We want a wire-free robotic lawn mower for people with big gardens, up to about 4,000 m², who won't bury a boundary wire. It should get round that area in two days, working 12 hours a day, with a cut at least 200 mm wide and a height the owner can set from 30 to 90 mm without tools. Many of these gardens are hilly, so it has to climb 45%. Think 30,000 a year, and a factory cost of about 450 euros with assembly.

It has to stay within 830 x 600 x 350 mm, and under 19 kg so that one person can carry it. Electrically it's 18 V, like our other garden tools: 1.5 hours per charge at an average of 36 W. It docks nose first in the charging station we already have, which gives 21 V and 3.3 A through two sprung contacts, one on each side. They need a metal edge on each side of the nose, 118 mm apart over the outside and 226 mm above the ground.

People will hose it down, so IP45 for the electronics. It lives outdoors all season. It must meet IEC 60335-2-107: the blades stop within two seconds when someone lifts it or hits stop, and the stop must work even if the software hangs. It should notice a bump from any side and turn away. Keep it under 65 dB(A), because neighbours complain. How you build it and who makes what is up to you.

## Design

**What the garden asks for**

At the 19 kg limit, a 45% slope (24.2 degrees) pulls back with 19 x 9.81 x 0.41 = 76 N. Soft grass may add about 17 N. The other hard cases are a drop off a kerb onto one wheel, a bump from any side and a hose from below.

**Decisions**

1. **Two driven rear wheels and two front casters.** The mower steers by wheel speed and turns on the spot, which a steered axle can't do. Four driven wheels would grip better, but two more motors add 0.9 kg before gears, and two more sealed drives work against the cost aim. The wheels are 280 mm across the lugs and 49 mm wide. The disc sits 200 mm ahead of the axle. A swinging caster passes its guard by about 11.5 mm, and the blade tips stay about 150 mm inside each flank.

2. **A geared motor in each wheel drive.** With 140 mm of wheel radius, the slope alone needs 76 x 0.14 / 2 = 5.3 N m per wheel at 19 kg. A 42 mm brushless motor gives 0.16 N m, so direct drive is out by a factor of 30. Two planetary stages give 7 x 5.5 = 38.5, or about 5.5 N m after 10% losses, with 12 N m for short peaks. At 220 degrees per second the mower runs at 0.54 m/s.

3. **One ring gear for both stages.** Suns of 12 and 16 teeth with planets of 30 and 28 both fit 72 ring teeth, so one broached ring serves both. At 12 N m, a first-stage tooth carries 12 / 38.5 / 0.0036 / 3 = 29 N, which suits quiet moulded nylon. A second-stage tooth carries 12 / 5.5 / 0.0048 / 4 = 114 N, so those planets are sintered steel on bronze bushes.

4. **A 12 mm output shaft.** I take three times 19 kg on one wheel, 559 N. An 8 mm shaft would see 559 x 40.5 / 50 = 450 MPa at the outer bearing, beyond the yield of stainless 303. The 12 mm shaft is worst at its 10 mm hub seat: 559 x 25.5 / 87 = 164 MPa, against a yield of about 240. Nut preload and notches must still be added.

5. **Three small swinging blades, driven directly.** A rigid bar would hit stones with its whole mass. Each blade weighs about 3 g and swings back. The disc turns at 2,300 rpm with no gears to make noise. A free-turning skid plate, its underside 8 mm below the blades, keeps the disc from dragging on the grass. Holes in the plate give access to the blade screws.

6. **The whole cutting motor moves for height.** Its cup slides on two 8 mm rods, driven by a Tr8 x 1.5 screw. The thread's lead angle is 3.8 degrees, below the friction angle of about 5.7 at a friction of 0.1, so it holds without a brake. The drive is rated at 150 N against about 20 N of weight. One rod stands in slots with 0.5 mm of play each way, so that the pair can't bind. A rubber boot closes the opening round the cup.

7. **A sealed chassis under a floating body.** Switches behind a front bumper would miss side hits. Here the body stands on four sprung posts, floats 8 mm each way and lifts 10 mm. Magnets and Hall sensors read it through the chassis wall, so the sensors need no holes. At 0.54 m/s the 8 mm is used up in 15 ms, then rubber buffers take over.

8. **Stopping without software.** Magnets in the stop button work two channels through the wall. One is a plain Hall switch on the line of a latch; a small controller reads the other and pulls the same line. Either drops the latch, which shorts the windings of all three brushless motors and turns the height motor off. Only the start key sets it again.

9. **Finding the way.** A satellite antenna stands on the highest part of the chassis, on a 96 mm ground plane. A radar looks out through the nose.

10. **The pack.** 36 W for 1.5 h is 54 Wh. An 18 V, 5 Ah pack holds 90 Wh, which leaves reserve for cold and age.

**How each family is made**

At 30,000 a year, moulds and press tools pay for themselves, and the cost aim favours shapes that leave the tool nearly finished.

- **Body and covers:** moulded ASA, for sun and rain. The bumper is PP, cheap and tough.
- **Chassis, gear housings, disc, motor cup:** moulded PA6-GF30, stiff enough to take thread-forming screws. The tub parts at its rim, and two slides form the drive pads.
- **Carriers, wheel hubs, second planets:** pressed powder, sintered. Their shapes run along one axis.
- **Ring gear, sun pinion, output shaft:** turned. The ring is broached, the pinion hobbed.
- **Blades, battery strap, motor bracket, charging strips:** blanked. The blades are then hardened and ground.
- **Boot, bellows, sockets, buffers:** moulded EPDM.
- **Bought:** motors, battery, bearings, seals, lead screw, rods, antenna, radar, modem, standard screws.

**Leads that cross moving joints**

- The blade motor's cable hangs in a loop for the full 77 mm stroke.
- Three leads join lid and tub: a ribbon, the body cable and the antenna coax. Each has slack for the lid to rise 150 mm.
- Charging and lamp current pass through one gland and a sealed plug on the body.

**Putting it together**

1. Fit the main switch, guide rods, lead screw and height motor to the tub. The lead screw's bearing goes onto the screw first, because its seat in the tub is blind and pressing the screw in later would load the balls.
2. Lower the motor cup in from above, then fit boot, hub, guard, disc and skid plate from below.
3. Fit the wheel drives, casters, battery and boards.
4. Lay the 3 mm cord, plug in the lid, close it with 16 screws and test for leaks.
5. Fit the wheels. Press the body onto its posts and add the rear panel last.

Service runs backwards. Blades change from below.

**Does it meet the brief?**

- **Size:** met, 752 x 544 x about 317 mm within 830 x 600 x 350.
- **Mass:** met, 17.2 kg against 19.
- **Cutting width and height:** met, 240 mm (at least 200) and 25 to 102 mm by dial (30 to 90).
- **Area:** to be tested. 0.24 m x 0.54 m/s is about 465 m²/h. With roughly an hour of charging per run, two 12-hour days give about 14.4 h of mowing, or 6,700 m² before overlap and turns.
- **45% slope:** to be tested. At 17.2 kg the slope needs 4.8 N m per wheel, within the rated 5.5. Soft grass brings it to about 6, which the motors can give only for a time: long climbs need a tenth more torque or gearing. Grip on wet grass is also open; work out the driven wheels' load.
- **18 V, 36 W, 1.5 h:** met on capacity; the average draw is to be measured.
- **Charging station:** the sizes are met, 118 mm over the strips and 226 mm up at their middle. Its 3.3 A is within the plug's 5 A. Docking with a body that floats 8 mm is to be tested.
- **IP45:** to be tested. I estimate 11 to 20% squeeze on the chassis cord, least between the screws 280 and 424 mm ahead of the axle. The leak test must watch that span; more screws there would help.
- **IEC 60335-2-107, two-second stop, bump sensing, 65 dB(A), navigation:** to be tested. The stop button's Hall switch needs no software. The stop on lifting is not met yet: the handle lifts chassis and body together, which the posts can't sense. A wheel-drop sensor must be added, as tilt alone can't tell a lift from a slope.
- **Outdoors all season:** not shown. Console and dial need ASA instead of PC-ABS against sun, and the bare sintered wheel hubs a coating.
- **Volume:** the processes suit 30,000 a year.
- **Cost:** not costed; quotes must be set against 450 euros. Two driven wheels, the shared ring gear, sintered carriers and identical caster halves serve it.

**Trade-offs I accept:** there is no battery hatch, so a new pack means opening the sealed chassis. The kerb drop stays open: it puts 559 x 60.5 / 20 = 1.7 kN on the outer wheel bearing, a little over its static rating of about 1.5 kN, so it must become a 6001 (about 2.4 kN), with a wider housing nose and seal to suit its 28 mm, and drop tests must check it for dents.

design.py (build123d, millimetres) builds the pieces and their assembly, and ends with product, the parts list, where each made piece names the folder of its shop programs. Its other words: bodies: what moves as one, the first standing still; joins: how the copies of a body hold; joints: a tree, each at 0 in the pose drawn; stops: copies that meet at the end of a range; loops: pins that close a linkage; couples: gears, screws, belts and cables; rolls: how it runs on the floor; springs: their two ends; cables: drawn only; order: each copy with the way it comes from, and how far; show: about six seconds of the product at work; along: threaded on before the wire is fixed; slings: cloth or cord fast to two bodies; yearly: how many are made in a year; spec: the ratings, loads, sizes and flows of such a product; drives: what moves each axis; unit: two parts of one bought reducer or screw. Part 1 of 4:

FILE: design.py
"""Robotic lawn mower. z is up, the nose points to -y, the origin lies on the ground under the rear axle."""
import math
from bisect import bisect
from functools import cache
from itertools import accumulate

from build123d import *


ADD, CUT, COMMON = Mode.ADD, Mode.SUBTRACT, Mode.INTERSECT
UPRIGHT = (Align.CENTER, Align.CENTER, Align.MIN)
SIDES = (1, -1)  # left, right
DRAFT = 1  # degrees, on moulded walls
# Thread-forming screws: diameter, length, pilot hole, clearance hole, boss
BOARD_SCREW = dict(d=2.9, length=9.5, pilot=2.3, clear=3.2, boss=6)
PANEL_SCREW = dict(d=3.5, length=13, pilot=2.8, clear=3.9, boss=7)
CHASSIS_SCREW = dict(d=4.2, length=16, pilot=3.3, clear=4.6, boss=8.5)

# ---------------------------------------------------------------- sizes: body and covers (left half; a third number rounds the corner)
WALL, PANEL_WALL, SEAM = 3.5, 3, 0.4  # large and small covers; half the gap between two of them
INLAY = 1.5  # nameplate and hatches lie so deep in the wall
BUMPER_TOP, BUMPER_FOOT, SKIRT_FOOT, TAIL_FOOT = 147, 65, 40, 80
BUMPER_SEAM = [(-333, 63), (-389, BUMPER_TOP, 14), (-560, BUMPER_TOP)]  # y, z
TAIL_SEAM = [(300, 185), (225, 185), (158, 187)]
ARCH = [(143, 208, 60), (100, 262, 70), (62, 289, 50), (-59, 289, 70), (-111, 244), (-158, 197, 14), (-163, 138), (-163, 120, 8), (-144, 93),
        (-118, SKIRT_FOOT, 7), (-135, SKIRT_FOOT), (-300, 54, 60)]
ARCH_FROM = 182  # the arch is cut in the outer wall only
COVER_SEAM = [(-250, 54), (108, 54, 9), (116, 20), (119, -128, 24), (240, -200), (290, -232), (420, -232), (420, -560), (-250, -560)]  # at COVER_LEVEL
COVER_LEVEL, COVER_LEAN = 280, 30  # the seam's face leans out, so that the cover lies in it
CAP_SEAM = [(45, -53), (72, -67), (61, -131), (52, -197), (45, -250, 18)]
WING_SEAM = [(79, -2), (83, 38, 14), (106, 54)]
NOSE_SEAM = [(70, -350, 14), (80, -400), (88, -432), (102, -478), (102, -540)]
NOSE_HALF, NOSE_STEP = 102, 163
NOSE_CHIN = [(53, 125.5), (92, BUMPER_TOP)]  # x, z
WINDOW = [(50, -22, 10), (61, 40), (69, 100), (69, 145, 20), (55, 168, 8)]  # round the console
HATCH = [(178, -30, 4), (235, -20, 8), (235, 59, 8), (178, 61, 8)]
HATCH_MOUTH, HATCH_HOOK_Y = (207, 17, 38, 56), 28  # middle and size of the opening under it
HATCH_SHOULDER = (0.3, 1.5)  # thickness and height, over each barb: it centres the hatch, so that both barbs stay caught
NAMEPLATE = [(46, -283, 7), (58, -319, 7)]
SPRUE_HOLE, COVER_SPRUE_Y = 7, -300  # where the cover's sprue is drilled out, under the nameplate
RADAR_WINDOW = [(31, 162, 5), (25, 131, 5)]  # x, z
LAMP_SIDE = [(-354, 174), (-369, 191.5, 5), (-480, 180), (-480, 150), (-354, 150)]  # y, z
LAMP_FRONT = [(114, 157), (140, 190), (140, 200), (300, 200), (300, 157)]  # x, z
STRIP_BAND = [(-413, 63), (-427, 84, 8), (-560, 84), (-560, 63)]  # y, z: the bumper's rubbing strip
STRIP_PROUD = 1
HOLDER_X, HOLDER_SEAM = 47, [(-416, 250), (-416.5, 222.5, 1.5), (-448, 205.5, 30), (-474.5, 187, 4), (-474.5, 250)]  # it stops in the blend, short of a feather edge
CONTACT_AT, CONTACT_SLOPE, CONTACT_LENGTH, CONTACT_EDGE, CONTACT_T = (-444, 225.5), 5, 42, 59, 2
CONTACT_HOLES = [(43, 3, 2.5), (53, 3, 3)]  # for the lead, and for the holder's plastic to lock in
# The deck inside the body, which carries covers, lamps and the front sockets
DECK_AT, DECK_SLOPE = (-221, 187), 0.075
DECK_PLAN = [(148, -228), (320, -228), (320, -560), (-20, -560), (-20, -460), (84, -460), (148, -396), (148, -392), (-20, -392), (-20, -310), (148, -310)]
DECK_EDGE = -392.5  # the bridge's front edge, with its draft
TIE_Y, TIE_WIDE, TIE_LINE = -96, 16, [(-20, 283), (80, 283), (113, 271.5), (140, 273.5)]  # joins the shoulders, feeds them with melt and holds the rear bump magnet
BRIDGE_TOP, BRIDGE_HALF, BRIDGE_FOOT = 214.5, 118, 160
BODY_PLUG, BODY_PLUG_Y, BODY_PLUG_EARS = (18, 26, 11), -338, 14
COVER_SEATS = [(220, -262, 190), (190, -342, 194), (104, -374, BRIDGE_TOP), (97, 0, 277)]  # screws from below, and the height where they join
NOSE_SEATS = [(76, -464, 170), (40, -378, BRIDGE_TOP)]
LAMP_SEATS, LAMP_LEVEL = [(202, -388), (156, -424)], 177
LAMP_CAP, LAMP_CAP_WALL, LAMP_LEDS, LAMP_PITCH = (50, 16, 4.6), 1.3, 8, 5.7
BUMPER_SEATS = [(228, -398), (178, -441), (118, -467)]
TAIL_SEATS, TAIL_LEVEL = [(88, 216), (138, 203)], 208
HAND_HOLE = [(64, 70), (60, 168, 14)]  # x, z: in the rear panel, under the handle
CAP_SEATS, CAP_FLOOR = [(48, -76), (28, -224)], 287
HOLDER_SEAT = (34, -444, 217)
# Posts on which the body floats
POSTS = [(75, -335, 166), (105, 105, 208)]  # the floor that each stands on
BALL_Z, BALL_D, BALL_NECK, SOCKET_SEAT, SOCKET_EARS = 50, 12, 6.4, 45, 17
FLOAT, LIFT = 8, 10  # the float ends on rubber buffers, which give 2 more

# ---------------------------------------------------------------- sizes: drive wheels (z from the inner face outward; angles from the top)
AXLE_Z, WHEEL_IN, WHEEL_WIDE = 140, 189, 49
TREAD_R, RIM_R, LUGS, TREAD_MIDDLE = 134, 127.5, 24, 23.5
WEB_Z, WEB_T, TYRE_FLANK = 15, 4, 2
CAP_EDGE = [(97, 11), (111, 17.5), (111, 24), (111, 30), (111, 38), (111, 45), (99, 50)]  # radius, angle: half of a third
RING_EDGE = [(126, 5), (126, 14), (119, 18), (119, 25), (119, 33), (119, 40), (119, 47), (108, 53)]
SPOKES, RECESS = 6, (60, 99, 14)  # a recess runs from radius to radius, and is so wide
RECESS_DEEP, RIDGE_SLOPE = 2, 5
HOOK_R = 106
HUB_AF, HUB_LONG, HUB_COLLAR = 30, 16, 16  # the collar passes through the wheel's web, so that the nut tightens on steel
WHEEL_RIBS, COVER_BOSSES = 18, (80, 3, 10)  # radius, count and first angle of the inner cover's screws

# ---------------------------------------------------------------- sizes: chassis
CHASSIS_WALL, FLANGE = 4, 8
TUB_PLAN = [(140, 176, 20), (140, -90, 60), (112, -190, 60), (112, -400, 20), (72, -432, 20)]  # at the rim
RIM_Z, STEP_Z, FLOOR_Z, STEP_Y = 180, 122, 84, -62
RIM_SCREWS = [(92, 187), (151, 132), (151, 52), (151, -60), (128, -175), (123, -280), (100, -424), (34, -443)]
RIM_PEGS, RIM_PEG = [(151, 88), (123, -228)], (6, 16)  # they enter before the rods and the drains do
CORD_D, CORD_AT, CORD_GROOVE = 3, 2, (3.9, 2.3)
LID_FRONT, LID_REAR, LID_STEP_Y = 192, 226, -58
TOWER_PLAN, TOWER_TOP = [(68, -46, 10), (68, -168, 40), (42, -248, 20)], 276
PLINTH, PLINTH_TOP = (0, 70, 126, 188, 16), 238
GLAND_AT, VENT_AT, ANTENNA_Y = (0, -276), (100, 0), -160
BUFFER_POST, BUFFER_D, BUFFER_HIGH, BUFFER_ROOF = 14, 22, 22, 3
BUFFERS = [(34, -314, 226), (20, DECK_EDGE - FLOAT - BUFFER_D / 2, 216)]  # x, y, top: the rear pair stands in notches of the body's bridge, and ends its float to the rear and the sides
DRAIN_AT, DRAIN_BORE, DRAIN_SEAT = (57, -318), 6, 128  # a pipe from each front post's pocket, down through the tub
DRAIN_SEAL, DRAIN_SPIGOT, DRAIN_SOCKET = (9, 2.5), 9.2, 13.2  # the O-ring seals on its diameters, so that the pipe's height doesn't matter
DRAIN_TIP, DRAIN_SHOULDER, DRAIN_MOUTH, DRAIN_LEAD_IN = DRAIN_SEAT - 3, DRAIN_SEAT + 3.2, DRAIN_SEAT + 6, 2.2
SWITCH_Y, MODEM_AT, MODEM_EARS = 150, (-105, 14, 214), 32
BOARD_T = 1.6
MAIN_BOARD, MAIN_HOLES, MAIN_Z = (160, 100), [(72, 42), (72, -42)], 170
APPLICATION_BOARD, APPLICATION_Y, APPLICATION_HOLES, APPLICATION_Z = (88, 104), -330, [(38, 46), (38, -46)], 138
SENSOR_BOARD, SENSOR_HOLES = (44, 18), 18
LAMP_BOARD, LAMP_HOLES = (82, 16), math.dist(*LAMP_SEATS) / 2
MAIN_PLUGS = {"battery": (0, 43), "left motor": (54, 41), "right motor": (-54, 41), "blade motor": (0, -42), "height motor": (-34, -43), "shell": (54, -42), "application board": (-56, -43),
              "interface board": (27, 42)}
APPLICATION_PLUGS = {"main board": (-20, 45), "antenna": (20, 34), "radar": (20, -44)}
INTERFACE_PLUGS = {"main board": (0, -21), "front post": (26, -42), "rear post": (26, 38), "home": (-8, -54), "rear bump": (8, -54), "front bump": (8, -45), "modem": (-27, -4), "display": (0, -50)}
SENSOR_PLUG, LAMP_PLUG = (9, -4.5), (0, -1.4)
BATTERY, BATTERY_Y, BATTERY_Z, STRAP_X = (150, 70, 50), 92, 94, 88
STRAP, GROUND_PLANE = (2 * STRAP_X + 18, 30, 2), (96, 21.2, 0.8)
RADAR_Y, RADAR_Z, RADAR_EARS = -412, 138, 32
BEAM_SCREWS = [(52, -376), (96, -376), (96, -306)]
HANDLE_HALF, HANDLE_Y, HANDLE_BAR, HANDLE_DEEP = 66, 221, 11, 16
HARNESS_X, HARNESS_Z, HARNESS_FORKS = 88, 133, (-155, -215)
LID_HARNESS_X, LID_HARNESS_Z, LID_FORKS = 84, 178, (-100, -230)
FERRITE, FERRITE_AT = (6.4, 14, 28), (28, 35, 152)

# ---------------------------------------------------------------- sizes: wheel drives (z from the middle plane outward)
MODULE, SHIFT, BACKLASH = 0.6, 0.3, 0.06
RING_TEETH, FIRST_SUN, SECOND_SUN = 72, 12, 16
FIRST_PLANET, SECOND_PLANET = (RING_TEETH - FIRST_SUN) // 2, (RING_TEETH - SECOND_SUN) // 2
FIRST_PINS = (MODULE * (RING_TEETH - FIRST_PLANET) / 2, 3)  # radius, count
SECOND_PINS = (MODULE * (RING_TEETH - SECOND_PLANET) / 2, 4)
FIRST_PIN_HOLE, SECOND_PIN_HOLE, SECOND_CARRIER_T = 2.97, 3.97, 6
FIRST_RATIO, SECOND_RATIO = 1 + RING_TEETH / FIRST_SUN, 1 + RING_TEETH / SECOND_SUN
MOTOR_FACE, RING_FROM, RING_TO, PAD_Z, NOSE_END = 112, 116, 141, 152, 186
RING_OD, TIE_SCREWS, MOTOR_SCREWS = 58, (25.6, 4, 45), (12.5, 4, 0)
FIRST_FROM, FIRST_WIDE, CARRIER_FROM, SECOND_FROM, SECOND_WIDE, OUTPUT_FROM = 116.5, 8, 125, 130.4, 10, 141.2
SUN_FROM, SUN_BORE, SUN_FLAT = 116.2, 3.04, 1.25
PLANET_BORE, PLANET_BUSH = 7, (4.04, 7.02, 10)  # an H7 seat; the bush is pressed in on a sizing mandrel, which leaves this bore
RING_PINS, RING_PIN, RING_PIN_FROM = (TIE_SCREWS[0], 2, 0), (3, 36), 112.5  # two spring pins key the ring gear to housing and motor flange
PAD_SCREWS, HOUSING_FLANGE = [(35, 24), (35, -24)], 4
SHAFT_D, SHAFT_FLAT, SHAFT_END, SHAFT_THREAD, PILOT_HOLE = 12, 4.5, 221, 12, (2.98, 8)
HUB_SEAT, HUB_FLAT = 10, 4.1
INNER_BEARING, OUTER_BEARING, SEAL_Z, DRIVE_SEAL, SWIVEL_SEAL = 150, 170, 179, 26, 24
GROOVE = 1.1
CIRCLIPS = (INNER_BEARING - GROOVE, OUTER_BEARING + 6)  # where their grooves start

# ---------------------------------------------------------------- sizes: casters
SWIVEL_X, SWIVEL_Y, TRAIL = 164, -346, 30
CASTER_D, CASTER_WIDE = 100, 42
SPINDLE_D, SPINDLE_TOP, SPINDLE_KNEE, SPINDLE_OUT, SPINDLE_END, SPINDLE_BEND = 8, 168, 110, 34, 21, 12
SPINDLE_THREAD, SWIVEL_BEARINGS, CASTER_BEARING = 12, (134, 150), 3
COLLAR_D, COLLAR_BORE, COLLAR_LONG = 12, 8.05, 12

# ---------------------------------------------------------------- sizes: cutting unit (z from the blades' underside)
CUT_HEIGHT, CUT_LOW, CUT_HIGH = 60, 25, 102
DISC_Y, CUT_WIDTH, BLADES = -200, 240, 3
BLADE, BLADE_EYE, BLADE_HOLE, BLADE_BEVEL = (35, 18, 0.6), 8, 5.8, 20
BLADE_PIVOT = CUT_WIDTH / 2 - BLADE[0] + BLADE_EYE
BLADE_SHAFT, BLADE_SHAFT_D, HUB_SHAFT, SET_SCREW_Z, HUB_TOP = 30, 10, 8, 29, 38
HUB_BORE, HUB_HOLE, SHAFT_TAP = (8.02, 17), 4.2, 10  # diameter and depth; one screw through the hub draws it against the shoulder of the motor's shaft
DISC_R, DISC_TOP, SKID_R, SKID_T, SKID_DROP, GUARD_R = 104, 17, 106, 1.5, 6.5, 128
RUNNER_FOOT, RUNNER_ARC = -5, 72  # three arcs under the disc's rim take the skid plate before it reaches the blade screws
GUARD_MOUTH, GUARD_SKIRT = 12, 40  # the hood ends so far over the blades, and hangs down over so many degrees on each side
HUB_SCREWS, SKID_SCREWS, GUARD_SCREWS, BLADE_MOTOR_SCREWS = (14, 3, 60), (18, 3, 0), (26, 4, 45), (19, 4, 0)
CUP_R, CUP_FOOT, CUP_FLOOR, CARRIAGE_TOP, SLEEVE_FOOT = 31, 33, 52, 160, 115
CARRIAGE_RIBS, CARRIAGE_RIB = [((29, -4), (55, 57)), ((15, 28), (42, 61)), ((4.5, 31), (4.5, 79)), ((41, 66), (7, 80))], (3, 8)  # from and to; thickness and depth
WELL_R, WELL_TOP, BOOT_SCREWS, BOOT_WALL, BOOT_FOOT = 62, 168, (56, 8, 22.5), 2.4, 37
BOOT_RING_T, BOOT_RING_TOP, BOOT_RIB, BOOT_CLAMP = 4, WELL_TOP - BOOT_WALL + 0.1, (52, 0.5), (66.4, 67.6, 5)  # the rib's radius and height; the clamp as closed
ROD_X, ROD_Y, ROD_D, ROD_FOOT, ROD_LONG = 48, -138, 8, 126, 145
ROD_FLOAT = 0.5  # the right rod stands in slots at both ends, and takes its distance from the carriage
LEAD_Y, LEAD_PITCH, LEAD_BEARING, LEAD_NUT_SEAT, LEAD_FLAT = -116, 1.5, 128, 10, 3
LEAD_NUT_FLANGE, LEAD_NUT_SCREWS, BUSH_LONG = 3.5, (8, 2, 0), 6
PINION_TEETH, WHEEL_TEETH, GEAR_Z, GEAR_WIDE = 20, 32, 135, 8  # module 1
HEIGHT_MOTOR_Y, BRACKET_Z, BRACKET_T, BRACKET_X = LEAD_Y + (PINION_TEETH + WHEEL_TEETH) / 2, 152, 2, 34
HOME_AT, HOME_Z = (-16, -140), 266.5  # under the tower's roof
BUMPS = [(TIE_Y, HOME_Z, TIE_LINE[0][1] - 2.5), (-376, LID_FRONT - 9.5, LID_FRONT + 4)]  # y, the top of the board and the underside of its magnet: rear, front

# ---------------------------------------------------------------- sizes: posts (z from the floor that they stand on)
PLUNGER_FOOT, PLUNGER_D, POST_EARS = -22, 12, 17
MAGNET_GRIP = 7.8  # the magnet is pressed into the plunger's foot, tighter than the moulding scatters
BENDING_SPRING = (10, 34)
BALL_FOOT = BENDING_SPRING[1] - 5
LIFT_SPRING, BENDING_COIL = (15.6, 1, -PLUNGER_FOOT - 3), (12.8, 2.2, BENDING_SPRING[1] - BENDING_SPRING[0])  # outside, wire, length
SPIGOT_D = 8.6  # opens the bending spring's end coils by 0.2
TIE_ROPE, TIE_NIPPLE, TIE_STUD = 1.5, (4.4, 5), (3, 6)  # a wire rope inside the bending spring ties the ball head to the plunger
TIE_SEAT, TIE_TAP, POST_SEAL = BENDING_SPRING[0] + 2, (7.5, 9.5), (22, 1.5)  # for the nipple; depth of thread and of hole; the O-ring under the cap
POST_COLLAR, POST_BEAD, POST_GROOVE = 17.2, 0.8, (3, 7)  # on the cap: the bellows' foot lies in a groove, under a bead that stands out so far
BELLOWS_FOLDS, BELLOWS_DEEP, BELLOWS_WALL = 5, 4, 1.8  # depth and wall are measured along the radius
BELLOWS_CUFF, BELLOWS_LIP = 3, (8, 2)  # the foot's wall; bore and thickness of the lip on the ball head's flange

# ---------------------------------------------------------------- sizes: console
CONSOLE_PLAN, CONSOLE_TOP = [(42, -16, 12), (56, 60, 60), (56, 158, 10)], 248
ISLAND_PLAN, ISLAND_TOP = [(27, 6, 8), (42, 60, 30), (42, 111, 6)], 256
STOP_BUTTON, STOP_FOOT, STOP_TOP = (0, 132, 82, 37, 8), 250.5, 262
STOP_HINGE, STOP_SPRING_Y, STOP_MAGNET_X, STOP_ANGLE = (121, 254), 140, 18, 13
STOP_MAGNET_Z, STOP_SEAT, STOP_PIN_HOLE, SOUND_PORT = 249.7, 246.4, 2.98, (-12, 88)
SCREEN, SCREEN_T, DISPLAY = (0, 24, 36, 26, 3), 1.2, (26.7, 19.3, 1.6)  # the window before the start key, and the display under it
STOP_SPRING = (8, 0.7, STOP_TOP - 2.5 - STOP_SEAT)
DIAL_Y, DIAL_D, DIAL_BASE, DIAL_TOP = 80, 29, 42, 272
START_KEY, KEY_TOP = (0, 47, 36, 11, 3), 260
CONSOLE_SCREWS = [(47, 142), (47, 70), (32, 2)]
CONSOLE_CORD_D, CONSOLE_GROOVE_DEEP = 2.5, 1.5  # the cord is of sponge rubber, soft enough for the console's low rim to hold it down
CONSOLE_SOCKET, CONSOLE_CLEAR = 7.7, 4.2  # in the lid, for the console's bosses and for their screws (ISO 273 coarse)
INTERFACE_BOARD, INTERFACE_Y, INTERFACE_HOLES, INTERFACE_Z = (72, 124), 84, [(28, 16), (20, -56)], 238.9

# ---------------------------------------------------------------- sizes: bought parts
BEARINGS = {"6901": (12, 15.8, 24, 6), "608": (8, 12.5, 22, 7), "625": (5, 8.5, 16, 5)}  # bore, inner ring, outside, width
MAGNET_SEAT, BODY_SPRUE = 8.1, 6.5
ENCODER_HIGH, ENCODER_SHAFT, ENCODER_LUG = 6.5, 20, 5.6
ENCODER_PINS = [(-2.5, -7.5), (0, -7.5), (2.5, -7.5), (-2.5, 7), (2.5, 7)]
WHEEL_MOTOR, BLADE_MOTOR = (42, 56), (52, 62)  # diameter, length

# Sculpted faces: each row is a section (x, y, z) from the middle plane outward. A crease is (point, first row, last row), a fold (row, first point, last point).
SKIN = (
    ((0, 101, 253), (0, 142, 253), (0, 171, 254), (0, 181, 257), (0, 191, 257), (0, 201, 254), (0, 208, 249), (0, 214, 242), (0, 220, 235),
     (0, 226, 227), (0, 232, 217), (0, 236, 205), (0, 239, 190), (0, 240, 166), (0, 242, 131), (0, 244, 80), (0, 246, 30)),  # tail, in the middle plane
    ((0, 99, 253), (15, 142, 253), (29, 172, 254), (32, 182, 258), (35, 191, 258), (37, 200, 255), (40, 207, 250), (43, 213, 243), (46, 219, 236),
     (49, 225, 228), (52, 231, 218), (54, 235, 206), (56, 238, 191), (58, 239, 166), (59, 241, 131), (60, 243, 80), (61, 245, 30)),
    ((0, 96, 253), (29, 137, 253), (56, 169, 254), (63, 178, 261), (71, 185, 262), (81, 191, 259), (91, 197, 254), (98, 203, 248), (105, 209, 241),
     (111, 215, 232), (116, 221, 221), (120, 226, 208), (123, 230, 191), (125, 232, 167), (126, 234, 131), (127, 236, 80), (128, 238, 30)),
    ((0, 92, 253), (37, 124, 253), (69, 150, 254), (78, 158, 267), (87, 163, 269), (101, 168, 265), (115, 172, 260), (129, 177, 256), (143, 185, 251),
     (153, 191, 242), (160, 196, 229), (165, 200, 212), (169, 205, 193), (172, 207, 167), (173, 209, 131), (175, 211, 80), (177, 213, 30)),  # rear corner
    ((0, 86, 253), (41, 106, 253), (74, 123, 254), (82, 127, 276), (93, 129, 279), (109, 131, 272), (123, 134, 268), (140, 137, 267), (166, 144, 275),
     (181, 149, 276), (196, 152, 265), (200, 155, 244), (203, 158, 202), (204, 159, 172), (206, 160, 131), (208, 161, 80), (210, 162, 30)),
    ((0, 76, 253), (41, 86, 253), (72, 93, 254), (80, 94, 285), (91, 95, 288), (107, 96, 281), (123, 97, 273), (142, 99, 272), (170, 102, 296),
     (184, 104, 299), (224, 105, 293), (228, 106, 268), (230, 107, 222), (231, 107, 171), (233, 107, 131), (235, 108, 80), (237, 109, 30)),
    ((0, 56, 254), (39, 58, 254), (68, 58, 255), (75, 58, 291), (88, 58, 293), (105, 58, 289), (120, 58, 277), (140, 58, 273), (171, 60, 308),
     (184, 61, 311), (239, 60, 307), (243, 61, 278), (245, 61, 231), (247, 61, 171), (249, 61, 131), (251, 61, 80), (253, 61, 30)),  # wheel arch, rear of the hatch
    ((0, 15, 256), (35, 15, 256), (63, 15, 257), (70, 15, 296), (85, 15, 297), (102, 15, 293), (119, 15, 279), (140, 15, 273), (172, 17, 309),
     (185, 17, 311), (241, 16, 308), (244, 16, 278), (246, 16, 231), (248, 16, 171), (250, 16, 131), (252, 16, 80), (254, 16, 30)),
    ((0, -13, 258), (31, -13, 258), (57, -12, 259), (66, -14, 299), (82, -15, 299), (99, -15, 295), (118, -17, 279), (140, -18, 272), (174, -22, 308),
     (188, -23, 310), (241, -24, 308), (244, -24, 278), (246, -24, 231), (248, -24, 171), (250, -24, 131), (252, -24, 80), (254, -24, 30)),
    ((0, -29, 261), (27, -29, 261), (50, -27, 263), (63, -35, 301), (80, -38, 300), (97, -40, 294), (117, -43, 278), (141, -48, 271), (178, -53, 303),
     (193, -54, 306), (240, -56, 305), (243, -56, 277), (245, -56, 231), (247, -56, 171), (249, -57, 131), (251, -57, 80), (253, -57, 30)),  # wheel arch, front of the hatch
    ((0, -43, 303), (25, -43, 303), (47, -45, 303), (61, -54, 302), (78, -62, 301), (95, -67, 293), (116, -73, 276), (141, -80, 270), (182, -85, 285),
     (196, -87, 287), (229, -89, 286), (233, -89, 262), (235, -89, 222), (237, -90, 166), (245, -93, 127), (250, -93, 80), (254, -93, 30)),
    ((0, -70, 303), (24, -72, 303), (45, -78, 302), (60, -85, 301), (76, -92, 300), (93, -99, 291), (115, -107, 274), (140, -114, 268), (176, -117, 261),
     (191, -119, 259), (209, -121, 254), (212, -121, 234), (214, -121, 205), (217, -122, 150), (244, -125, 125), (251, -125, 80), (258, -125, 30)),
    ((0, -105, 302), (23, -106, 302), (43, -110, 301), (58, -115, 300), (74, -122, 298), (90, -128, 290), (114, -133, 273), (136, -138, 264), (161, -146, 241),
     (175, -149, 229), (187, -153, 218), (190, -154, 201), (192, -154, 186), (195, -155, 135), (245, -158, 126), (254, -158, 82), (265, -157, 30)),  # front of the arch
    ((0, -130, 301), (22, -132, 301), (41, -136, 300), (56, -143, 299), (71, -149, 297), (85, -155, 289), (108, -161, 270), (130, -165, 250), (150, -173, 227),
     (165, -178, 211), (178, -181, 198), (188, -182, 189), (193, -182, 176), (197, -182, 131), (249, -185, 124), (257, -186, 82), (270, -187, 30)),
    ((0, -151, 300), (21, -155, 300), (39, -161, 299), (54, -169, 298), (68, -176, 296), (81, -182, 288), (103, -189, 266), (125, -194, 245), (147, -197, 224),
     (166, -200, 207), (181, -203, 195), (194, -203, 188), (199, -203, 175), (203, -203, 129), (252, -208, 123), (260, -210, 82), (272, -212, 30)),  # waist
    ((0, -166, 299), (20, -173, 299), (37, -183, 298), (51, -193, 297), (65, -202, 295), (76, -209, 286), (99, -214, 262), (122, -215, 242), (151, -219, 234),
     (183, -223, 216), (204, -225, 198), (221, -225, 188), (226, -225, 175), (230, -227, 127), (256, -232, 121), (263, -234, 82), (273, -236, 30)),
    ((0, -175, 298), (19, -187, 298), (35, -201, 297), (48, -215, 296), (61, -226, 294), (72, -233, 285), (94, -238, 259), (116, -241, 243), (161, -245, 238),
     (202, -252, 222), (231, -254, 202), (246, -254, 189), (250, -254, 175), (253, -256, 131), (260, -258, 117), (265, -260, 82), (273, -262, 30)),  # shoulder
    ((0, -181, 298), (17, -196, 298), (32, -214, 296), (44, -233, 294), (56, -246, 293), (66, -254, 284), (88, -266, 259), (110, -276, 243), (161, -288, 236),
     (207, -296, 221), (239, -300, 203), (254, -302, 186), (258, -302, 172), (261, -303, 143), (264, -304, 119), (268, -305, 82), (274, -307, 30)),
    ((0, -185, 298), (14, -202, 298), (27, -224, 295), (39, -245, 293), (50, -259, 292), (60, -271, 283), (81, -293, 260), (103, -315, 243), (150, -334, 234),
     (201, -348, 216), (235, -357, 197), (249, -361, 181), (254, -363, 168), (257, -364, 149), (263, -365, 131), (268, -367, 82), (274, -369, 30)),
    ((0, -188, 298), (11, -206, 298), (22, -230, 294), (31, -252, 292), (42, -267, 291), (54, -280, 283), (70, -309, 260), (90, -337, 242), (132, -369, 231),
     (181, -395, 212), (215, -411, 190), (229, -417, 175), (236, -422, 165), (238, -423, 149), (246, -429, 134), (250, -433, 83), (254, -437, 30)),  # front corner
    ((0, -190, 298), (8, -209, 298), (16, -234, 294), (22, -256, 291), (30, -270, 290), (41, -284, 282), (52, -316, 259), (68, -347, 242), (101, -391, 228),
     (136, -427, 207), (161, -447, 185), (170, -455, 170), (175, -461, 161), (176, -463, 147), (182, -473, 132), (185, -480, 82), (188, -485, 30)),
    ((0, -192, 298), (4, -211, 298), (8, -236, 294), (11, -258, 291), (16, -272, 290), (22, -286, 281), (28, -320, 257), (37, -351, 242), (55, -403, 227),
     (72, -447, 205), (84, -474, 182), (89, -486, 167), (91, -491, 156), (92, -494, 137), (95, -504, 121), (97, -509, 82), (98, -513, 30)),
    ((0, -194, 298), (0, -213, 298), (0, -237, 294), (0, -259, 291), (0, -273, 290), (0, -287, 281), (0, -321, 257), (0, -352, 242), (0, -406, 227),
     (0, -451, 205), (0, -484, 182), (0, -496, 167), (0, -500, 152), (0, -503, 124), (0, -511, 108), (0, -513, 78), (0, -516, 30)),  # nose, in the middle plane
)
SKIN_CREASES = ((2, 0, 9), (3, 0, 10), (4, 5, 22), (6, 0, 12), (7, 0, 12), (8, 4, 12), (9, 4, 12), (10, 3, 12), (13, 11, 22), (14, 11, 22))
SKIN_FOLDS = ((9, 0, 2), (10, 0, 2), (6, 8, 12), (9, 8, 12), (12, 6, 8), (14, 8, 13), (15, 8, 9))
NOSE = (
    ((0, -328, 254), (20, -328, 254), (30, -328, 254), (42, -328, 254), (51, -328, 253), (55, -328, 252), (61, -328, 252), (78, -328, 250), (100, -328, 243), (124, -328, 238)),
    ((0, -352, 242), (20, -352, 242), (30, -352, 242), (42, -352, 241), (51, -352, 241), (55, -352, 241), (61, -352, 241), (78, -352, 240), (100, -352, 238), (124, -352, 234)),
    ((0, -382, 238), (20, -382, 238), (30, -382, 238), (42, -382, 237), (51, -382, 236), (55, -382, 234), (61, -382, 232), (78, -382, 232), (100, -382, 230), (124, -382, 226)),
    ((0, -412, 234), (20, -412, 234), (30, -412, 234), (42, -412, 233), (52, -412, 232), (54, -412, 228), (59, -412, 221), (78, -412, 220), (100, -412, 218), (124, -412, 215)),  # rear of the hump
    ((0, -443, 232), (20, -443, 232), (30, -443, 231), (42, -443, 231), (51, -443, 230), (53, -443, 219), (56, -442, 206), (78, -442, 205), (100, -442, 202), (124, -442, 197)),
    ((0, -465, 230), (22, -465, 230), (30, -466, 229), (41, -466, 229), (50, -465, 228), (52, -465, 210), (56, -463, 192), (78, -460, 192), (100, -455, 192), (124, -448, 192)),
    ((0, -478, 225), (23, -478, 225), (30, -482, 228), (40, -481, 228), (49, -478, 227), (51, -478, 206), (56, -470, 187), (78, -466, 188), (100, -462, 187), (124, -454, 187)),  # its front edge, with the scoop
    ((0, -481, 211), (23, -480, 211), (29, -485, 212), (39, -484, 212), (48, -481, 211), (51, -481, 198), (56, -475, 182), (78, -472, 182), (100, -466, 182), (124, -459, 182)),
    ((0, -483, 195), (22, -482, 195), (28, -487, 197), (38, -486, 197), (47, -483, 197), (51, -483, 189), (57, -480, 178), (78, -476, 178), (100, -470, 178), (124, -464, 178)),
    ((0, -488, 192), (21, -488, 192), (28, -488, 190), (38, -487, 189), (47, -485, 187), (52, -485, 182), (58, -482, 174), (78, -480, 174), (100, -474, 174), (124, -468, 174)),
    ((0, -490, 176), (20, -490, 176), (29, -490, 176), (39, -489, 175), (48, -488, 174), (53, -488, 172), (60, -485, 170), (78, -482, 170), (100, -477, 170), (124, -470, 170)),
    ((0, -494, 163), (20, -493, 163), (30, -493, 163), (42, -492, 163), (51, -491, 163), (55, -490, 163), (61, -490, 163), (78, -487, 163), (100, -482, 163), (124, -476, 163)),
    ((0, -497, 150), (20, -496, 150), (30, -496, 150), (42, -495, 150), (51, -494, 150), (55, -493, 150), (61, -493, 150), (78, -490, 150), (100, -486, 150), (124, -479, 150)),  # radar window
    ((0, -500, 135), (20, -499, 135), (30, -499, 135), (42, -498, 135), (51, -497, 135), (55, -496, 135), (61, -496, 135), (78, -493, 135), (100, -490, 135), (124, -485, 135)),
    ((0, -504, 116), (20, -503, 116), (30, -503, 116), (42, -502, 116), (51, -501, 116), (55, -500, 116), (61, -500, 116), (78, -498, 116), (100, -495, 116), (124, -490, 116)),
)
NOSE_CREASES, NOSE_FOLDS = ((4, 3, 8),), ((6, 0, 4),)
CAP = (
    ((0, -45, 303), (20, -45, 303), (40, -45, 302), (58, -45, 302), (82, -45, 301)),
    ((0, -74, 303), (20, -74, 303), (42, -74, 302), (62, -74, 301), (82, -74, 300)),
    ((0, -96, 316), (20, -96, 316), (39, -96, 314), (61, -96, 300), (80, -96, 299)),
    ((0, -150, 318), (18, -150, 318), (35, -150, 316), (55, -150, 298), (74, -150, 297)),
    ((0, -210, 314), (16, -210, 314), (30, -210, 312), (48, -210, 296), (68, -210, 294)),
    ((0, -240, 294), (16, -240, 294), (32, -240, 294), (44, -240, 293), (62, -240, 292)),
    ((0, -262, 291), (16, -262, 291), (32, -262, 291), (44, -262, 291), (60, -262, 290)),
)
CAP_CREASES, CAP_FOLDS = ((2, 2, 4), (3, 1, 5)), ((1, 0, 4), (2, 0, 2), (4, 0, 2), (5, 0, 4))
TAIL = (
    ((0, 215, 68), (52, 214, 68), (112, 209, 68), (154, 196, 68), (176, 162, 68), (182, 135, 68)),  # lower lip of the rear panel
    ((0, 217, 104), (54, 216, 104), (115, 211, 104), (158, 198, 104), (180, 162, 104), (187, 135, 104)),
    ((0, 219, 112), (55, 218, 112), (116, 212, 112), (159, 198, 112), (183, 161, 112), (191, 135, 112)),
    ((0, 238.5, 180), (58, 237, 180), (125, 229.5, 180), (172, 204, 180), (201, 159, 180), (215.5, 130, 180)),
    ((0, 240, 204), (59, 238.5, 204), (126, 231, 204), (174, 206, 204), (204, 159, 204), (218, 130, 204)),
)
TAIL_CREASES, TAIL_FOLDS = (), ((3, 0, 5),)

# ---------------------------------------------------------------- plain shapes


def outline(points, grow=0.0):
    """A closed wire through corners (a, b) or (a, b, radius), grown outward."""
    corners, arcs = [Vector(p[0], p[1]) for p in points], []
    turn = math.copysign(1, sum(a.cross(b).Z for a, b in zip(corners, corners[1:] + corners[:1])))
    for k, (p, given) in enumerate(zip(corners, points)):
        a, b = (p - corners[k - 1]).normalized(), (corners[(k + 1) % len(corners)] - p).normalized()
        out, bend = Vector(a.Y + b.Y, -a.X - b.X).normalized() * turn, math.atan2(a.cross(b).Z, a.dot(b)) * turn
        p += out * (grow / math.cos(bend / 2))
        if len(given) > 2 and given[2]:
            r = math.copysign(max(given[2] + grow * math.copysign(1, bend), 0.2), bend)
            arcs.append([p - a * r * math.tan(bend / 2), p - out * r * (1 / math.cos(bend / 2) - 1), p + b * r * math.tan(bend / 2)])
        else:
            arcs.append([p])
    edges = []
    for this, following in zip(arcs, arcs[1:] + arcs[:1]):
        edges += [Edge.make_three_point_arc(*this)] if len(this) > 1 else []
        edges.append(Edge.make_line(this[-1], following[0]))
    return Wire(edges)


def lean(height, draft=DRAFT):
    return abs(height) * math.tan(math.radians(draft))


def prism(points, start, end, draft=0, grow=0.0, on=Plane.XY):
    """The outline, as it is at start, carried to end and narrowing by the draft."""
    first = on.offset(start) * outline(points, grow)
    if not draft:
        return Solid.extrude(Face(first), on.z_dir * (end - start))
    return Solid.make_loft([first, on.offset(end) * outline(points, grow - lean(end - start, draft))], ruled=True)


def across(points, grow=0.0, start=-30, end=330):
    """A side view (y, z) carried across the left half."""
    return prism(points, start, end, grow=grow, on=Plane.YZ)


def lengthwise(points, front, rear, grow=0.0, draft=0):
    """A front view (x, z) carried from front to rear."""
    return prism(points, -front, -rear, draft, grow, Plane.XZ)


def peg(x, y, start, end, d, draft=0, on=Plane.XY):
    """A round boss or hole, d across at start, narrowing toward end by the draft."""
    place = Plane(on.from_local_coords((x, y, start)), on.x_dir, on.z_dir * math.copysign(1, end - start))
    if not draft:
        return Solid.make_cylinder(d / 2, abs(end - start), place)
    return Solid.make_cone(d / 2, d / 2 - lean(end - start, draft), abs(end - start), place)


def pilot(x, y, mouth, floor, screw=PANEL_SCREW):
    """The moulded hole for a thread-forming screw."""
    return peg(x, y, mouth, floor, screw["pilot"] + 0.1, 0.55)


def oblong(x, y, width, length, r=0):
    return [(x + a * width / 2, y + b * length / 2, r) for a, b in ((-1, -1), (1, -1), (1, 1), (-1, 1))]


def both(half):
    """The left half of an outline, and its mirror image."""
    return [*half, *((-p[0], *p[1:]) for p in half[::-1])]


def pairs(spots):
    return [(s * p[0], *p[1:]) for p in spots for s in SIDES]


def turned(profile):
    """A profile (radius, z) revolved about z."""
    return Solid.revolve(Face(Plane.XZ * outline(profile)), 360, Axis.Z)


def bore(d, mouth, floor, lead_in=0.5):
    """A seat on the z axis, with a chamfer at its mouth."""
    return turned([(0, mouth), (d / 2 + lead_in, mouth), (d / 2, mouth + math.copysign(lead_in, floor - mouth)), (d / 2, floor), (0, floor)])


def drilled(d, mouth, floor):
    """A blind hole on the z axis that ends in the drill's point."""
    return turned([(0, mouth), (d / 2, mouth), (d / 2, floor), (0, floor + math.copysign(0.3 * d, floor - mouth))])


def d_shaft(d, flat, start, end):
    """A round with a flat toward +y, so far from the axis."""
    return peg(0, 0, start, end, d).cut(prism(oblong(0, flat + d / 2, d, d), start, end)).solid()


def polar(radius, angle):
    return radius * math.cos(math.radians(angle)), radius * math.sin(math.radians(angle))


def ring_of(radius, count, start=0):
    return [polar(radius, start + k * 360 / count) for k in range(count)]


def height(solid, x, y):
    """The top of a solid over a point of the floor."""
    return max(p.Z for p, _ in solid.find_intersection_points(Axis((x, y, 0), (0, 0, 1))))


def hanging(solid, x, y, foot, screw=PANEL_SCREW):
    """A screw boss that hangs from the roof of a room down to foot."""
    roof = height(solid, x, y)
    return peg(x, y, foot, roof + 12, screw["boss"], -0.5).cut(pilot(x, y, foot, roof - 0.5, screw))


# ---------------------------------------------------------------- sculpted faces

def flipped(p):
    return Vector(-p.X, p.Y, p.Z)


def halved(line, crisp):
    """One round of corner cutting; the points named in crisp stay and make a crease. The first and last point only give the end directions."""
    out = [(line[0] + line[1]) / 2]
    for k, (a, b, c) in enumerate(zip(line, line[1:], line[2:])):
        out += [b if k in crisp else (a + b * 6 + c) / 8, (b + c) / 2]
    return out


def blended(line, t):
    """Point and direction at t on the smooth curve that a line of points spans."""
    k = min(int(t), len(line) - 4)
    (a, b, c, d), f = line[k:k + 4], t - k
    point = (a * (1 - f) ** 3 + b * (4 - 6 * f * f + 3 * f ** 3) + c * (1 + 3 * f + 3 * f * f - 3 * f ** 3) + d * f ** 3) / 6
    return point, (b - a) * (1 - f) ** 2 + (c - b) * (1 + 2 * f - 2 * f * f) + (d - c) * f * f

@cache
def faired(cage, creases, folds, count):
    """Evenly spaced sections, as points with their normals, of the smooth face that a cage spans. Each row of the cage starts on the middle plane."""
    rows = [[Vector(p) for p in row] for row in cage]
    fan = rows[0][-1].X == 0
    rows = [halved([flipped(r[1]), *r, r[-1] * 2 - r[-2]], {j for j, a, b in creases if a <= i <= b}) for i, r in enumerate(rows)]
    beyond = lambda a, b: flipped(b) if fan and abs(b.X) > 1e-6 else a * 2 - b
    lines = [halved([beyond(c[0], c[1]), *c, beyond(c[-1], c[-2])], {i for i, a, b in folds if 2 * a <= abs(j - 1) <= 2 * b}) for j, c in enumerate(zip(*rows))]
    rows = [[blended(line, t)[0] for line in lines] for t in range(len(lines[0]) - 2)]
    run = [0, *accumulate(sum((p - q).length for p, q in zip(a, b)) for a, b in zip(rows, rows[1:]))]
    sections = []
    for s in (run[-1] * k / (count - 1) for k in range(count)):
        k = min(bisect(run, s), len(run) - 1) - 1
        points, ways = zip(*(blended(line, k + (s - run[k]) / (run[k + 1] - run[k])) for line in lines))
        spots = [(*blended(points, t), blended(ways, t)[0]) for t in range(len(lines) - 2)]
        normals = [Vector((n := way.cross(across)).X * (p.X > 1e-6), n.Y, n.Z) for p, across, way in spots]
        normals[0] = normals[0] if normals[0].length > 1e-3 else normals[1]
        normals[-1] = Vector(normals[-1].X, normals[-1].Y, 0 if fan else normals[-1].Z)
        sections.append([(p, n.normalized()) for (p, _, _), n in zip(spots, normals)])
    return sections


def curve(points, square=False):
    """A spline at even steps; square: it leaves the middle plane at a right angle."""
    start = Vector(points[1].X, 0, 0) if square else points[1] - points[0]
    return Wire([Edge.make_spline(points, [start, points[-1] - points[-2]], parameters=list(range(len(points))), scale=False)])


@cache
def skin(depth=0.0):
    """The left half of the body as one solid, depth under its outer face."""
    sections = [[p - n * depth for p, n in s] for s in faired(SKIN, SKIN_CREASES, SKIN_FOLDS, 64)]
    face = Shell.make_loft([curve(s, s[1].X > 1e-6) for s in sections]).face()
    *middle, rim = face.edges().sort_by(lambda e: e.position_at(0.5).X)
    chord = Edge.make_line(rim.position_at(0), rim.position_at(1))
    return Solid(Shell([face, Face(Wire([*middle, chord])), Face(Wire([rim, chord]))])).fix()


@cache
def panel(cage, creases, folds, depth, down=(0, 0, -80)):
    """The solid under a sculpted panel, on both sides of the middle plane."""
    sections = [[p - n * depth for p, n in s] for s in faired(cage, creases, folds, 40)]
    return Solid.extrude(Shell.make_loft([curve([*map(flipped, s[:0:-1]), *s]) for s in sections]).face(), down)


def whole(half):
    """A left half and its mirror image as one solid."""
    faces = [f for f in half.faces() if f.geom_type != GeomType.PLANE or abs(f.center().X) > 1e-4 or abs(f.normal_at().X) < 0.999]
    return Solid(Shell([*faces, *(f.mirror(Plane.YZ) for f in faces)])).fix()


# ---------------------------------------------------------------- body and covers
# Each of these is its outer form, less the room inside, less what is cut from the outside (windows), less what lies beyond its rim.


def moulding(outer, room, windows, rim):
    with BuildPart() as piece:
        add(outer, clean=False)
        for tool in (rim, *windows, room):
            add(tool, mode=CUT, clean=False)
    return piece.part


def deck_z(y):
    return DECK_AT[1] + (y - DECK_AT[0]) * DECK_SLOPE


def under_deck(drop=0.0):
    """All that lies under the deck's slope, with the step down at the nose."""
    with BuildPart() as block:
        add(across([(100, deck_z(100) - drop), (-600, deck_z(-600) - drop), (-600, 20), (100, 20)], start=-260, end=430))
        add(lengthwise([(-270, NOSE_STEP), (119, NOSE_STEP), (142, 192), (-270, 192)], -610, -450 + drop, grow=drop), mode=CUT)
    return block.part


def deck(drop=0.0):
    """All that lies under the deck's top, or under its underside: with the bridge and the screw seats."""
    with BuildPart() as block:
        add(under_deck(drop))
        add(lengthwise([(-40, BRIDGE_TOP), (BRIDGE_HALF, BRIDGE_TOP, 8), (BRIDGE_FOOT, 160), (-40, 160)], -394, -300, grow=-drop))
        seats = [*COVER_SEATS[:2], NOSE_SEATS[0], *((x, y, LAMP_LEVEL) for x, y in LAMP_SEATS)]
        add([peg(x, y, z - drop, 150, 14 - 1.7 * drop, -2) for x, y, z in seats])
    return block.part


def cover_space(grow):
    """The space in the body that the top cover takes."""
    slant = Vector(math.tan(math.radians(COVER_LEAN)), 0, 1)
    foot = Face(outline(COVER_SEAM, grow)).translate(Vector(0, 0, COVER_LEVEL) + slant * (150 - COVER_LEVEL))
    with BuildPart() as space:
        add(Solid.extrude(foot, slant * 180))
        add(prism([(-10, CAP_SEAM[0][1]), *CAP_SEAM[:2], *WING_SEAM[:2], (112, 58), (330, 58), (330, -550), (-10, -550)], 140, 340, grow=grow), mode=COMMON)
    return space.part


def inlay_seat(points, grow=SEAM):
    return prism(points, 235, 330, grow=grow).cut(skin(INLAY))


@cache
def body_forms():
    inner = skin(WALL)
    x, y, lug_top = COVER_SEATS[3]
    lug = oblong(x + 9, y, 34, 18, 4)
    under_tie = lambda drop, wide: lengthwise([*((x, z - drop) for x, z in TIE_LINE), (TIE_LINE[-1][0], 130), (TIE_LINE[0][0], 130)], TIE_Y - wide / 2, TIE_Y + wide / 2)
    tie = prism(oblong(56, TIE_Y, 126, TIE_WIDE), 260, 330, -DRAFT).cut(under_tie(WALL, 2 * TIE_WIDE))
    sockets = [(x, y + s * SOCKET_EARS, z + SOCKET_SEAT) for x, y, z in POSTS for s in SIDES]
    notch, (magnet_y, _, magnet_z) = BUFFER_D + 2 * FLOAT, BUMPS[1]
    with BuildPart() as fittings:  # deck, bosses and ribs
        add(prism(DECK_PLAN, 150, 330, draft=-0.5))
        add(deck(WALL), mode=CUT)
        add(prism(oblong(BUFFERS[0][0], BUFFERS[0][1] + 10, notch, notch + 20, notch / 2 - 0.1), BRIDGE_TOP - WALL - 1, BRIDGE_TOP + 1, 0.5), mode=CUT)
        add([prism(oblong(55, y, 150, 1.6), BRIDGE_TOP - 16, BRIDGE_TOP, -0.5) for y in (-364, -388)])
        add([peg(x, y, BUMPER_TOP, deck_z(y), PANEL_SCREW["boss"], -0.5) for x, y in BUMPER_SEATS])
        add(peg(BODY_PLUG_EARS, BODY_PLUG_Y, BRIDGE_TOP - 11, BRIDGE_TOP - 1, BOARD_SCREW["boss"], -DRAFT))
        add(peg(0, magnet_y, magnet_z, BRIDGE_TOP - 1, 11.6, -0.5))
        add([peg(0, magnet_y, magnet_z, magnet_z + 3, MAGNET_SEAT), peg(0, magnet_y, magnet_z, BRIDGE_TOP - WALL, 7, DRAFT)], mode=CUT)
        add([pilot(x, y, BUMPER_TOP, min(deck_z(y) - 5, BUMPER_TOP + 24) - 7 * (x < 130)) for x, y in BUMPER_SEATS], mode=CUT)
        add([pilot(x, y, z, z + 11) for x, y, z in sockets[:2]], mode=CUT)
    with BuildPart() as room:
        add(inner, clean=False)
        add([fittings.part, tie, prism(lug, lug_top - WALL, 330, -DRAFT)], mode=CUT, clean=False)
        add([*(hanging(inner, *seat) for seat in sockets[2:]), *(hanging(inner, x, y, TAIL_LEVEL) for x, y in TAIL_SEATS)], mode=CUT, clean=False)
    with BuildPart() as pocket:
        add(cover_space(SEAM))
        add([deck(), under_tie(0, TIE_WIDE + 6), prism(lug, 255, lug_top, grow=3)], mode=CUT)
        add([peg(x, y, z + 13, z, PANEL_SCREW["boss"], -DRAFT) for x, y, z in sockets[:2]], mode=CUT)
        add([peg(x, y, 150, z + 1, PANEL_SCREW["clear"]) for x, y, z in (*COVER_SEATS, *NOSE_SEATS, *((x, y, LAMP_LEVEL) for x, y in LAMP_SEATS))])
        add([peg(*POSTS[0][:2], 200, 230, 20), pilot(BODY_PLUG_EARS, BODY_PLUG_Y, BRIDGE_TOP + 1, BRIDGE_TOP - 8.5, BOARD_SCREW)])  # for the socket's dome and the plug's screw
        add(prism([(-10, -484), (60, -482), (NOSE_HALF, -473), (NOSE_HALF, -540), (-10, -540)], 130, 170, grow=SEAM))
    notched = [*HATCH[:2], (235, -6), (239, -6), (239, 14), (235, 14), *HATCH[2:]]  # for a finger nail
    with BuildPart() as hatch:
        add(inlay_seat(notched), clean=False)
        add([prism(oblong(*HATCH_MOUTH, 4), 290, 330), *(prism(oblong(x + s * (SEAM - 1.6), HATCH_HOOK_Y, 3.1, 9.5), 290, 330) for s, x, _ in hatch_hooks())], clean=False)
    magnet_seat = Pos(0, TIE_Y) * drilled(MAGNET_SEAT, 290, BUMPS[0][2]).fuse(peg(0, 0, 270, 290, BODY_SPRUE))
    windows = [pocket.part, hatch.part, prism([(-10, WINDOW[0][1]), *WINDOW, (-10, 169)], 235, 330), magnet_seat]
    with BuildPart() as rim:
        add(across([*TAIL_SEAM, *ARCH, *BUMPER_SEAM, (-560, 10), (300, 10)]))
        add(across([(130, 250), (-130, 250), (-130, 300), (130, 300)], end=ARCH_FROM), mode=CUT)
    return skin(), room.part, windows, rim.part


@cache
def make_body():
    outer, room, windows, rim = body_forms()
    with BuildPart() as half:
        add(moulding(outer, room, [], rim), clean=False)
        for window in windows:
            add(window, mode=CUT, clean=False)
    return whole(half.part)


@cache
def cover_forms():
    inner = skin(WALL)
    cap = [(-10, -40), (CAP_SEAM[0][0], -40), *CAP_SEAM, (-10, -252)]
    with BuildPart() as floor:  # under the antenna cap
        add(prism([(-10, -56), (44, -56), (69, -69), *CAP_SEAM[2:], (-10, -252)], CAP_FLOOR - WALL, 320, -DRAFT, grow=WALL))
        add(prism(oblong(0, ANTENNA_Y, 76, 80, 14), 270, 330, DRAFT), mode=CUT)
    with BuildPart() as room:
        add(inner, clean=False)
        add([floor.part, *(hanging(inner, *seat) for seat in COVER_SEATS)], mode=CUT, clean=False)
    with BuildPart() as kept:
        add(cover_space(-SEAM))
        add([under_deck(-SEAM), lamp_space(SEAM)], mode=CUT)
        add([peg(x, y, z, z + 30, 12) for x, y, z in COVER_SEATS[3:]])
    with BuildPart() as cap_seat:
        add(prism(cap, CAP_FLOOR, 330, -DRAFT, grow=SEAM))
        add([peg(x, y, 270, 300, PANEL_SCREW["clear"]) for x, y in CAP_SEATS])
    nose = prism([(-10, -349), *NOSE_SEAM, (-10, -540)], 140, 270, grow=SEAM)
    seat = inlay_seat([(-10, NAMEPLATE[0][1]), *NAMEPLATE, (-10, NAMEPLATE[1][1])])
    return skin(), room.part, [cap_seat.part, nose, seat, peg(0, COVER_SPRUE_Y, 235, 330, SPRUE_HOLE)], all_but(kept.part)


@cache
def make_top_cover():
    return whole(moulding(*cover_forms()))


def lamp_space(grow):
    return across(LAMP_SIDE, grow) & lengthwise(LAMP_FRONT, -520, -300, grow)


def all_but(space):
    with BuildPart() as rest:
        add(prism(oblong(160, -140, 560, 860), 10, 345))
        add(space, mode=CUT)
    return rest.part


def nameplate_forms():
    return skin(), skin(INLAY), [], all_but(prism([(-10, NAMEPLATE[0][1]), *NAMEPLATE, (-10, NAMEPLATE[1][1])], 235, 350))


def make_nameplate():
    return whole(moulding(*nameplate_forms()))


def hatch_hooks():
    """For each hook of a hatch: its side, the edge that it catches, and the height there."""
    return [(s, x, min(height(skin(WALL), x + s * dx, HATCH_HOOK_Y + dy) for dx in (0, 1) for dy in (-4, 4)) - 0.1) for s, x in zip(SIDES, (HATCH[1][0], HATCH[0][0]))]


@cache
def hatch_forms():
    leg = [(-1.2, 9), (0.8, 9), (0.8, -0.6), (0, -3), (-1, -3)]  # springy, with a barb that reaches under the body
    thick, high = HATCH_SHOULDER
    over_barb = [(0, high + thick), (thick, high), (thick, 0), (1, 0), (1, 45), (0, 45)]
    at_hooks = lambda points: [lengthwise([(x + s * a, z + b) for a, b in points], HATCH_HOOK_Y - 4, HATCH_HOOK_Y + 4) for s, x, z in hatch_hooks()]
    with BuildPart() as room:
        add(skin(INLAY), clean=False)
        add(at_hooks(leg), mode=CUT, clean=False)
    return skin(), room.part, at_hooks(over_barb), all_but(prism(HATCH, 280, 350).fuse(*(prism(oblong(x + s / 2, HATCH_HOOK_Y, 1, 8), 280, 350) for s, x, _ in hatch_hooks())))


@cache
def make_hatch_left():
    return moulding(*hatch_forms())


def make_hatch_right():
    return mirror(make_hatch_left(), Plane.YZ)


@cache
def bumper_forms():
    with BuildPart() as outer:
        add(skin(), clean=False)
        add(skin(-STRIP_PROUD) & across(STRIP_BAND), clean=False)
    with BuildPart() as room:
        add(skin(WALL), clean=False)
        add(prism([(300, -389), (218, -389), (210, -403), (168, -430), (106, -458), (106, -540), (300, -540)], BUMPER_TOP - WALL, 330, -0.5), mode=CUT, clean=False)  # flange
    with BuildPart() as above:
        add(across([(-325.5, 51), (-390, BUMPER_TOP, 14), (-560, BUMPER_TOP), (-560, 345), (300, 345), (300, 51)]))
        add([peg(x, y, 135, 150, PANEL_SCREW["clear"]) for x, y in BUMPER_SEATS])
        add(lengthwise([(-20, NOSE_CHIN[0][1]), *NOSE_CHIN, (NOSE_CHIN[1][0], 160), (-20, 160)], -550, -440, SEAM))
    return outer.part, room.part, [above.part], prism(oblong(160, -140, 360, 860), 10, BUMPER_FOOT)


@cache
def make_bumper():
    return whole(moulding(*bumper_forms()))


@cache
def lens_forms():
    top = [(y, z - 1.5 - SEAM) for y, z, *_ in LAMP_SIDE[1:3]]
    with BuildPart() as roof:  # a shelf under the cover, with two bosses
        add(across([(-350, top[0][1] + 1.5), top[1], (-480, 330), (-350, 330)]))
        add(prism([(224, -340), (192, -384), (146, -420), (100, -440), (100, -540), (300, -540), (300, -340)], 160, 335, -0.5), mode=COMMON)
        add([peg(x, y, LAMP_LEVEL + BOARD_T, 200, BOARD_SCREW["boss"], -0.5) for x, y in LAMP_SEATS])
        add([pilot(x, y, LAMP_LEVEL, 200, BOARD_SCREW) for x, y in LAMP_SEATS], mode=CUT)
    with BuildPart() as room:
        add(skin(WALL), clean=False)
        add(roof.part, mode=CUT, clean=False)
    return skin(), room.part, [all_but(lamp_space(-SEAM))], across([(300, deck_z(300)), (-600, deck_z(-600)), (-600, 10), (300, 10)])


@cache
def make_lens_left():
    return moulding(*lens_forms())


def make_lens_right():
    return mirror(make_lens_left(), Plane.YZ)


def make_lamp_cap():
    """Glued over the LEDs and the socket."""
    length, width, high = LAMP_CAP
    plan = oblong(0, 0, length, width, 2)
    with BuildPart() as cap:
        add(prism(plan, 0, high, DRAFT))
        add([peg(x, width / 2 - 1.3, 0, high - 0.4, 4, DRAFT) for x in lamp_leds()])
        add(prism(plan, 0, high - LAMP_CAP_WALL, DRAFT, grow=-LAMP_CAP_WALL), mode=CUT)
        add(lengthwise(both([(1.7, -1), (1.5, high - LAMP_CAP_WALL)]), -width / 2 - 1, -width / 2 + 2), mode=CUT)  # the lead is sealed in with the same silicone
    return cap.part


def lamp_leds():
    return [LAMP_PITCH * (k - (LAMP_LEDS - 1) / 2) for k in range(LAMP_LEDS)]


def nose(depth=0.0):
    return panel(NOSE, NOSE_CREASES, NOSE_FOLDS, depth, (0, 90, -150))


def holder_space(grow):
    return prism(HOLDER_SEAM, HOLDER_X - grow, 75, -DRAFT, grow, Plane.YZ)


@cache
def nose_forms():
    inner = nose(PANEL_WALL)
    with BuildPart() as room:
        add(inner, clean=False)
        add([hanging(inner, *seat) for seat in pairs(NOSE_SEATS)] + [hanging(inner, *seat, BOARD_SCREW) for seat in pairs([HOLDER_SEAT])], mode=CUT, clean=False)
    with BuildPart() as kept:
        add(prism(both(NOSE_SEAM), 110, 270, grow=-SEAM))
        add(lengthwise(both([*NOSE_CHIN, (130, BUMPER_TOP), (130, 280)]), -550, -320, -SEAM), mode=COMMON)
    with BuildPart() as rim:
        add(prism(oblong(0, -380, 300, 380), -80, 265))
        add(kept.part, mode=CUT)
    window = lengthwise(both(RADAR_WINDOW), -505, -488, grow=3.5, draft=20)
    return nose(), room.part, [holder_space(0.2), mirror(holder_space(0.2), Plane.YZ), window], rim.part


@cache
def make_nose_panel():
    return moulding(*nose_forms())


def radar_window_forms():
    return nose(PANEL_WALL), nose(PANEL_WALL).translate((0, 2, 0)), [], prism(oblong(0, -380, 300, 380), -80, 265).cut(lengthwise(both(RADAR_WINDOW), -520, -470, grow=2.5))


def make_radar_window():
    return moulding(*radar_window_forms())


def contact_plane():
    return Plane((0, *CONTACT_AT), (1, 0, 0), (0, -math.sin(math.radians(CONTACT_SLOPE)), math.cos(math.radians(CONTACT_SLOPE))))


def contact_outline():
    return [(CONTACT_EDGE, -CONTACT_LENGTH / 2, 1.5), (CONTACT_EDGE, CONTACT_LENGTH / 2, 1.5), (52, CONTACT_LENGTH / 2, 1.5), (52, 8, 1.5),
            (38.5, 8, 1.5), (38.5, -2, 1.5), (52, -2, 1.5), (52, -CONTACT_LENGTH / 2, 1.5)]


def make_charging_strip():
    with BuildPart() as strip:
        add(prism(contact_outline(), 0, CONTACT_T))
        add([peg(x, y, 0, CONTACT_T, d) for x, y, d in CONTACT_HOLES], mode=CUT)
    return strip.part


@cache
def holder_forms():
    x, y, z = HOLDER_SEAT
    side = Plane(contact_plane().origin, contact_plane().y_dir, (1, 0, 0))
    fin = lambda x, front, grow: side.offset(x) * outline([(front, -2.5), (26, -2.5, 1), (26, 3.5, 2), (front, 3.5, 2)], grow)
    with BuildPart() as outer:
        add(nose(), clean=False)
        add(Solid.make_loft([fin(HOLDER_X - 1, -35, 0), fin(CONTACT_EDGE - 0.6, -24, -0.4)], ruled=True), clean=False)  # its slanted front leads it between the contacts of the station
    with BuildPart() as tab:  # forked, for the screw
        add(prism(oblong(y, z - 1.25, 12, 2.5), 52, x - 5, 0.5, on=Plane.YZ))
        add(prism([(20, y - 1.6), (x + 1.6, y - 1.6, 1.5), (x + 1.6, y + 1.6, 1.5), (20, y + 1.6)], z - 5, z + 1), mode=CUT)
    with BuildPart() as rim:
        add(prism(oblong(0, -380, 300, 380), -80, 265))
        add([holder_space(-0.1), tab.part], mode=CUT)
    return outer.part, nose().translate((-PANEL_WALL, 0, -PANEL_WALL)).cut(tab.part), [contact_plane().offset(-CONTACT_T / 4) * make_charging_strip()], rim.part


@cache
def make_contact_holder_left():
    return moulding(*holder_forms())


def make_contact_holder_right():
    return mirror(make_contact_holder_left(), Plane.YZ)
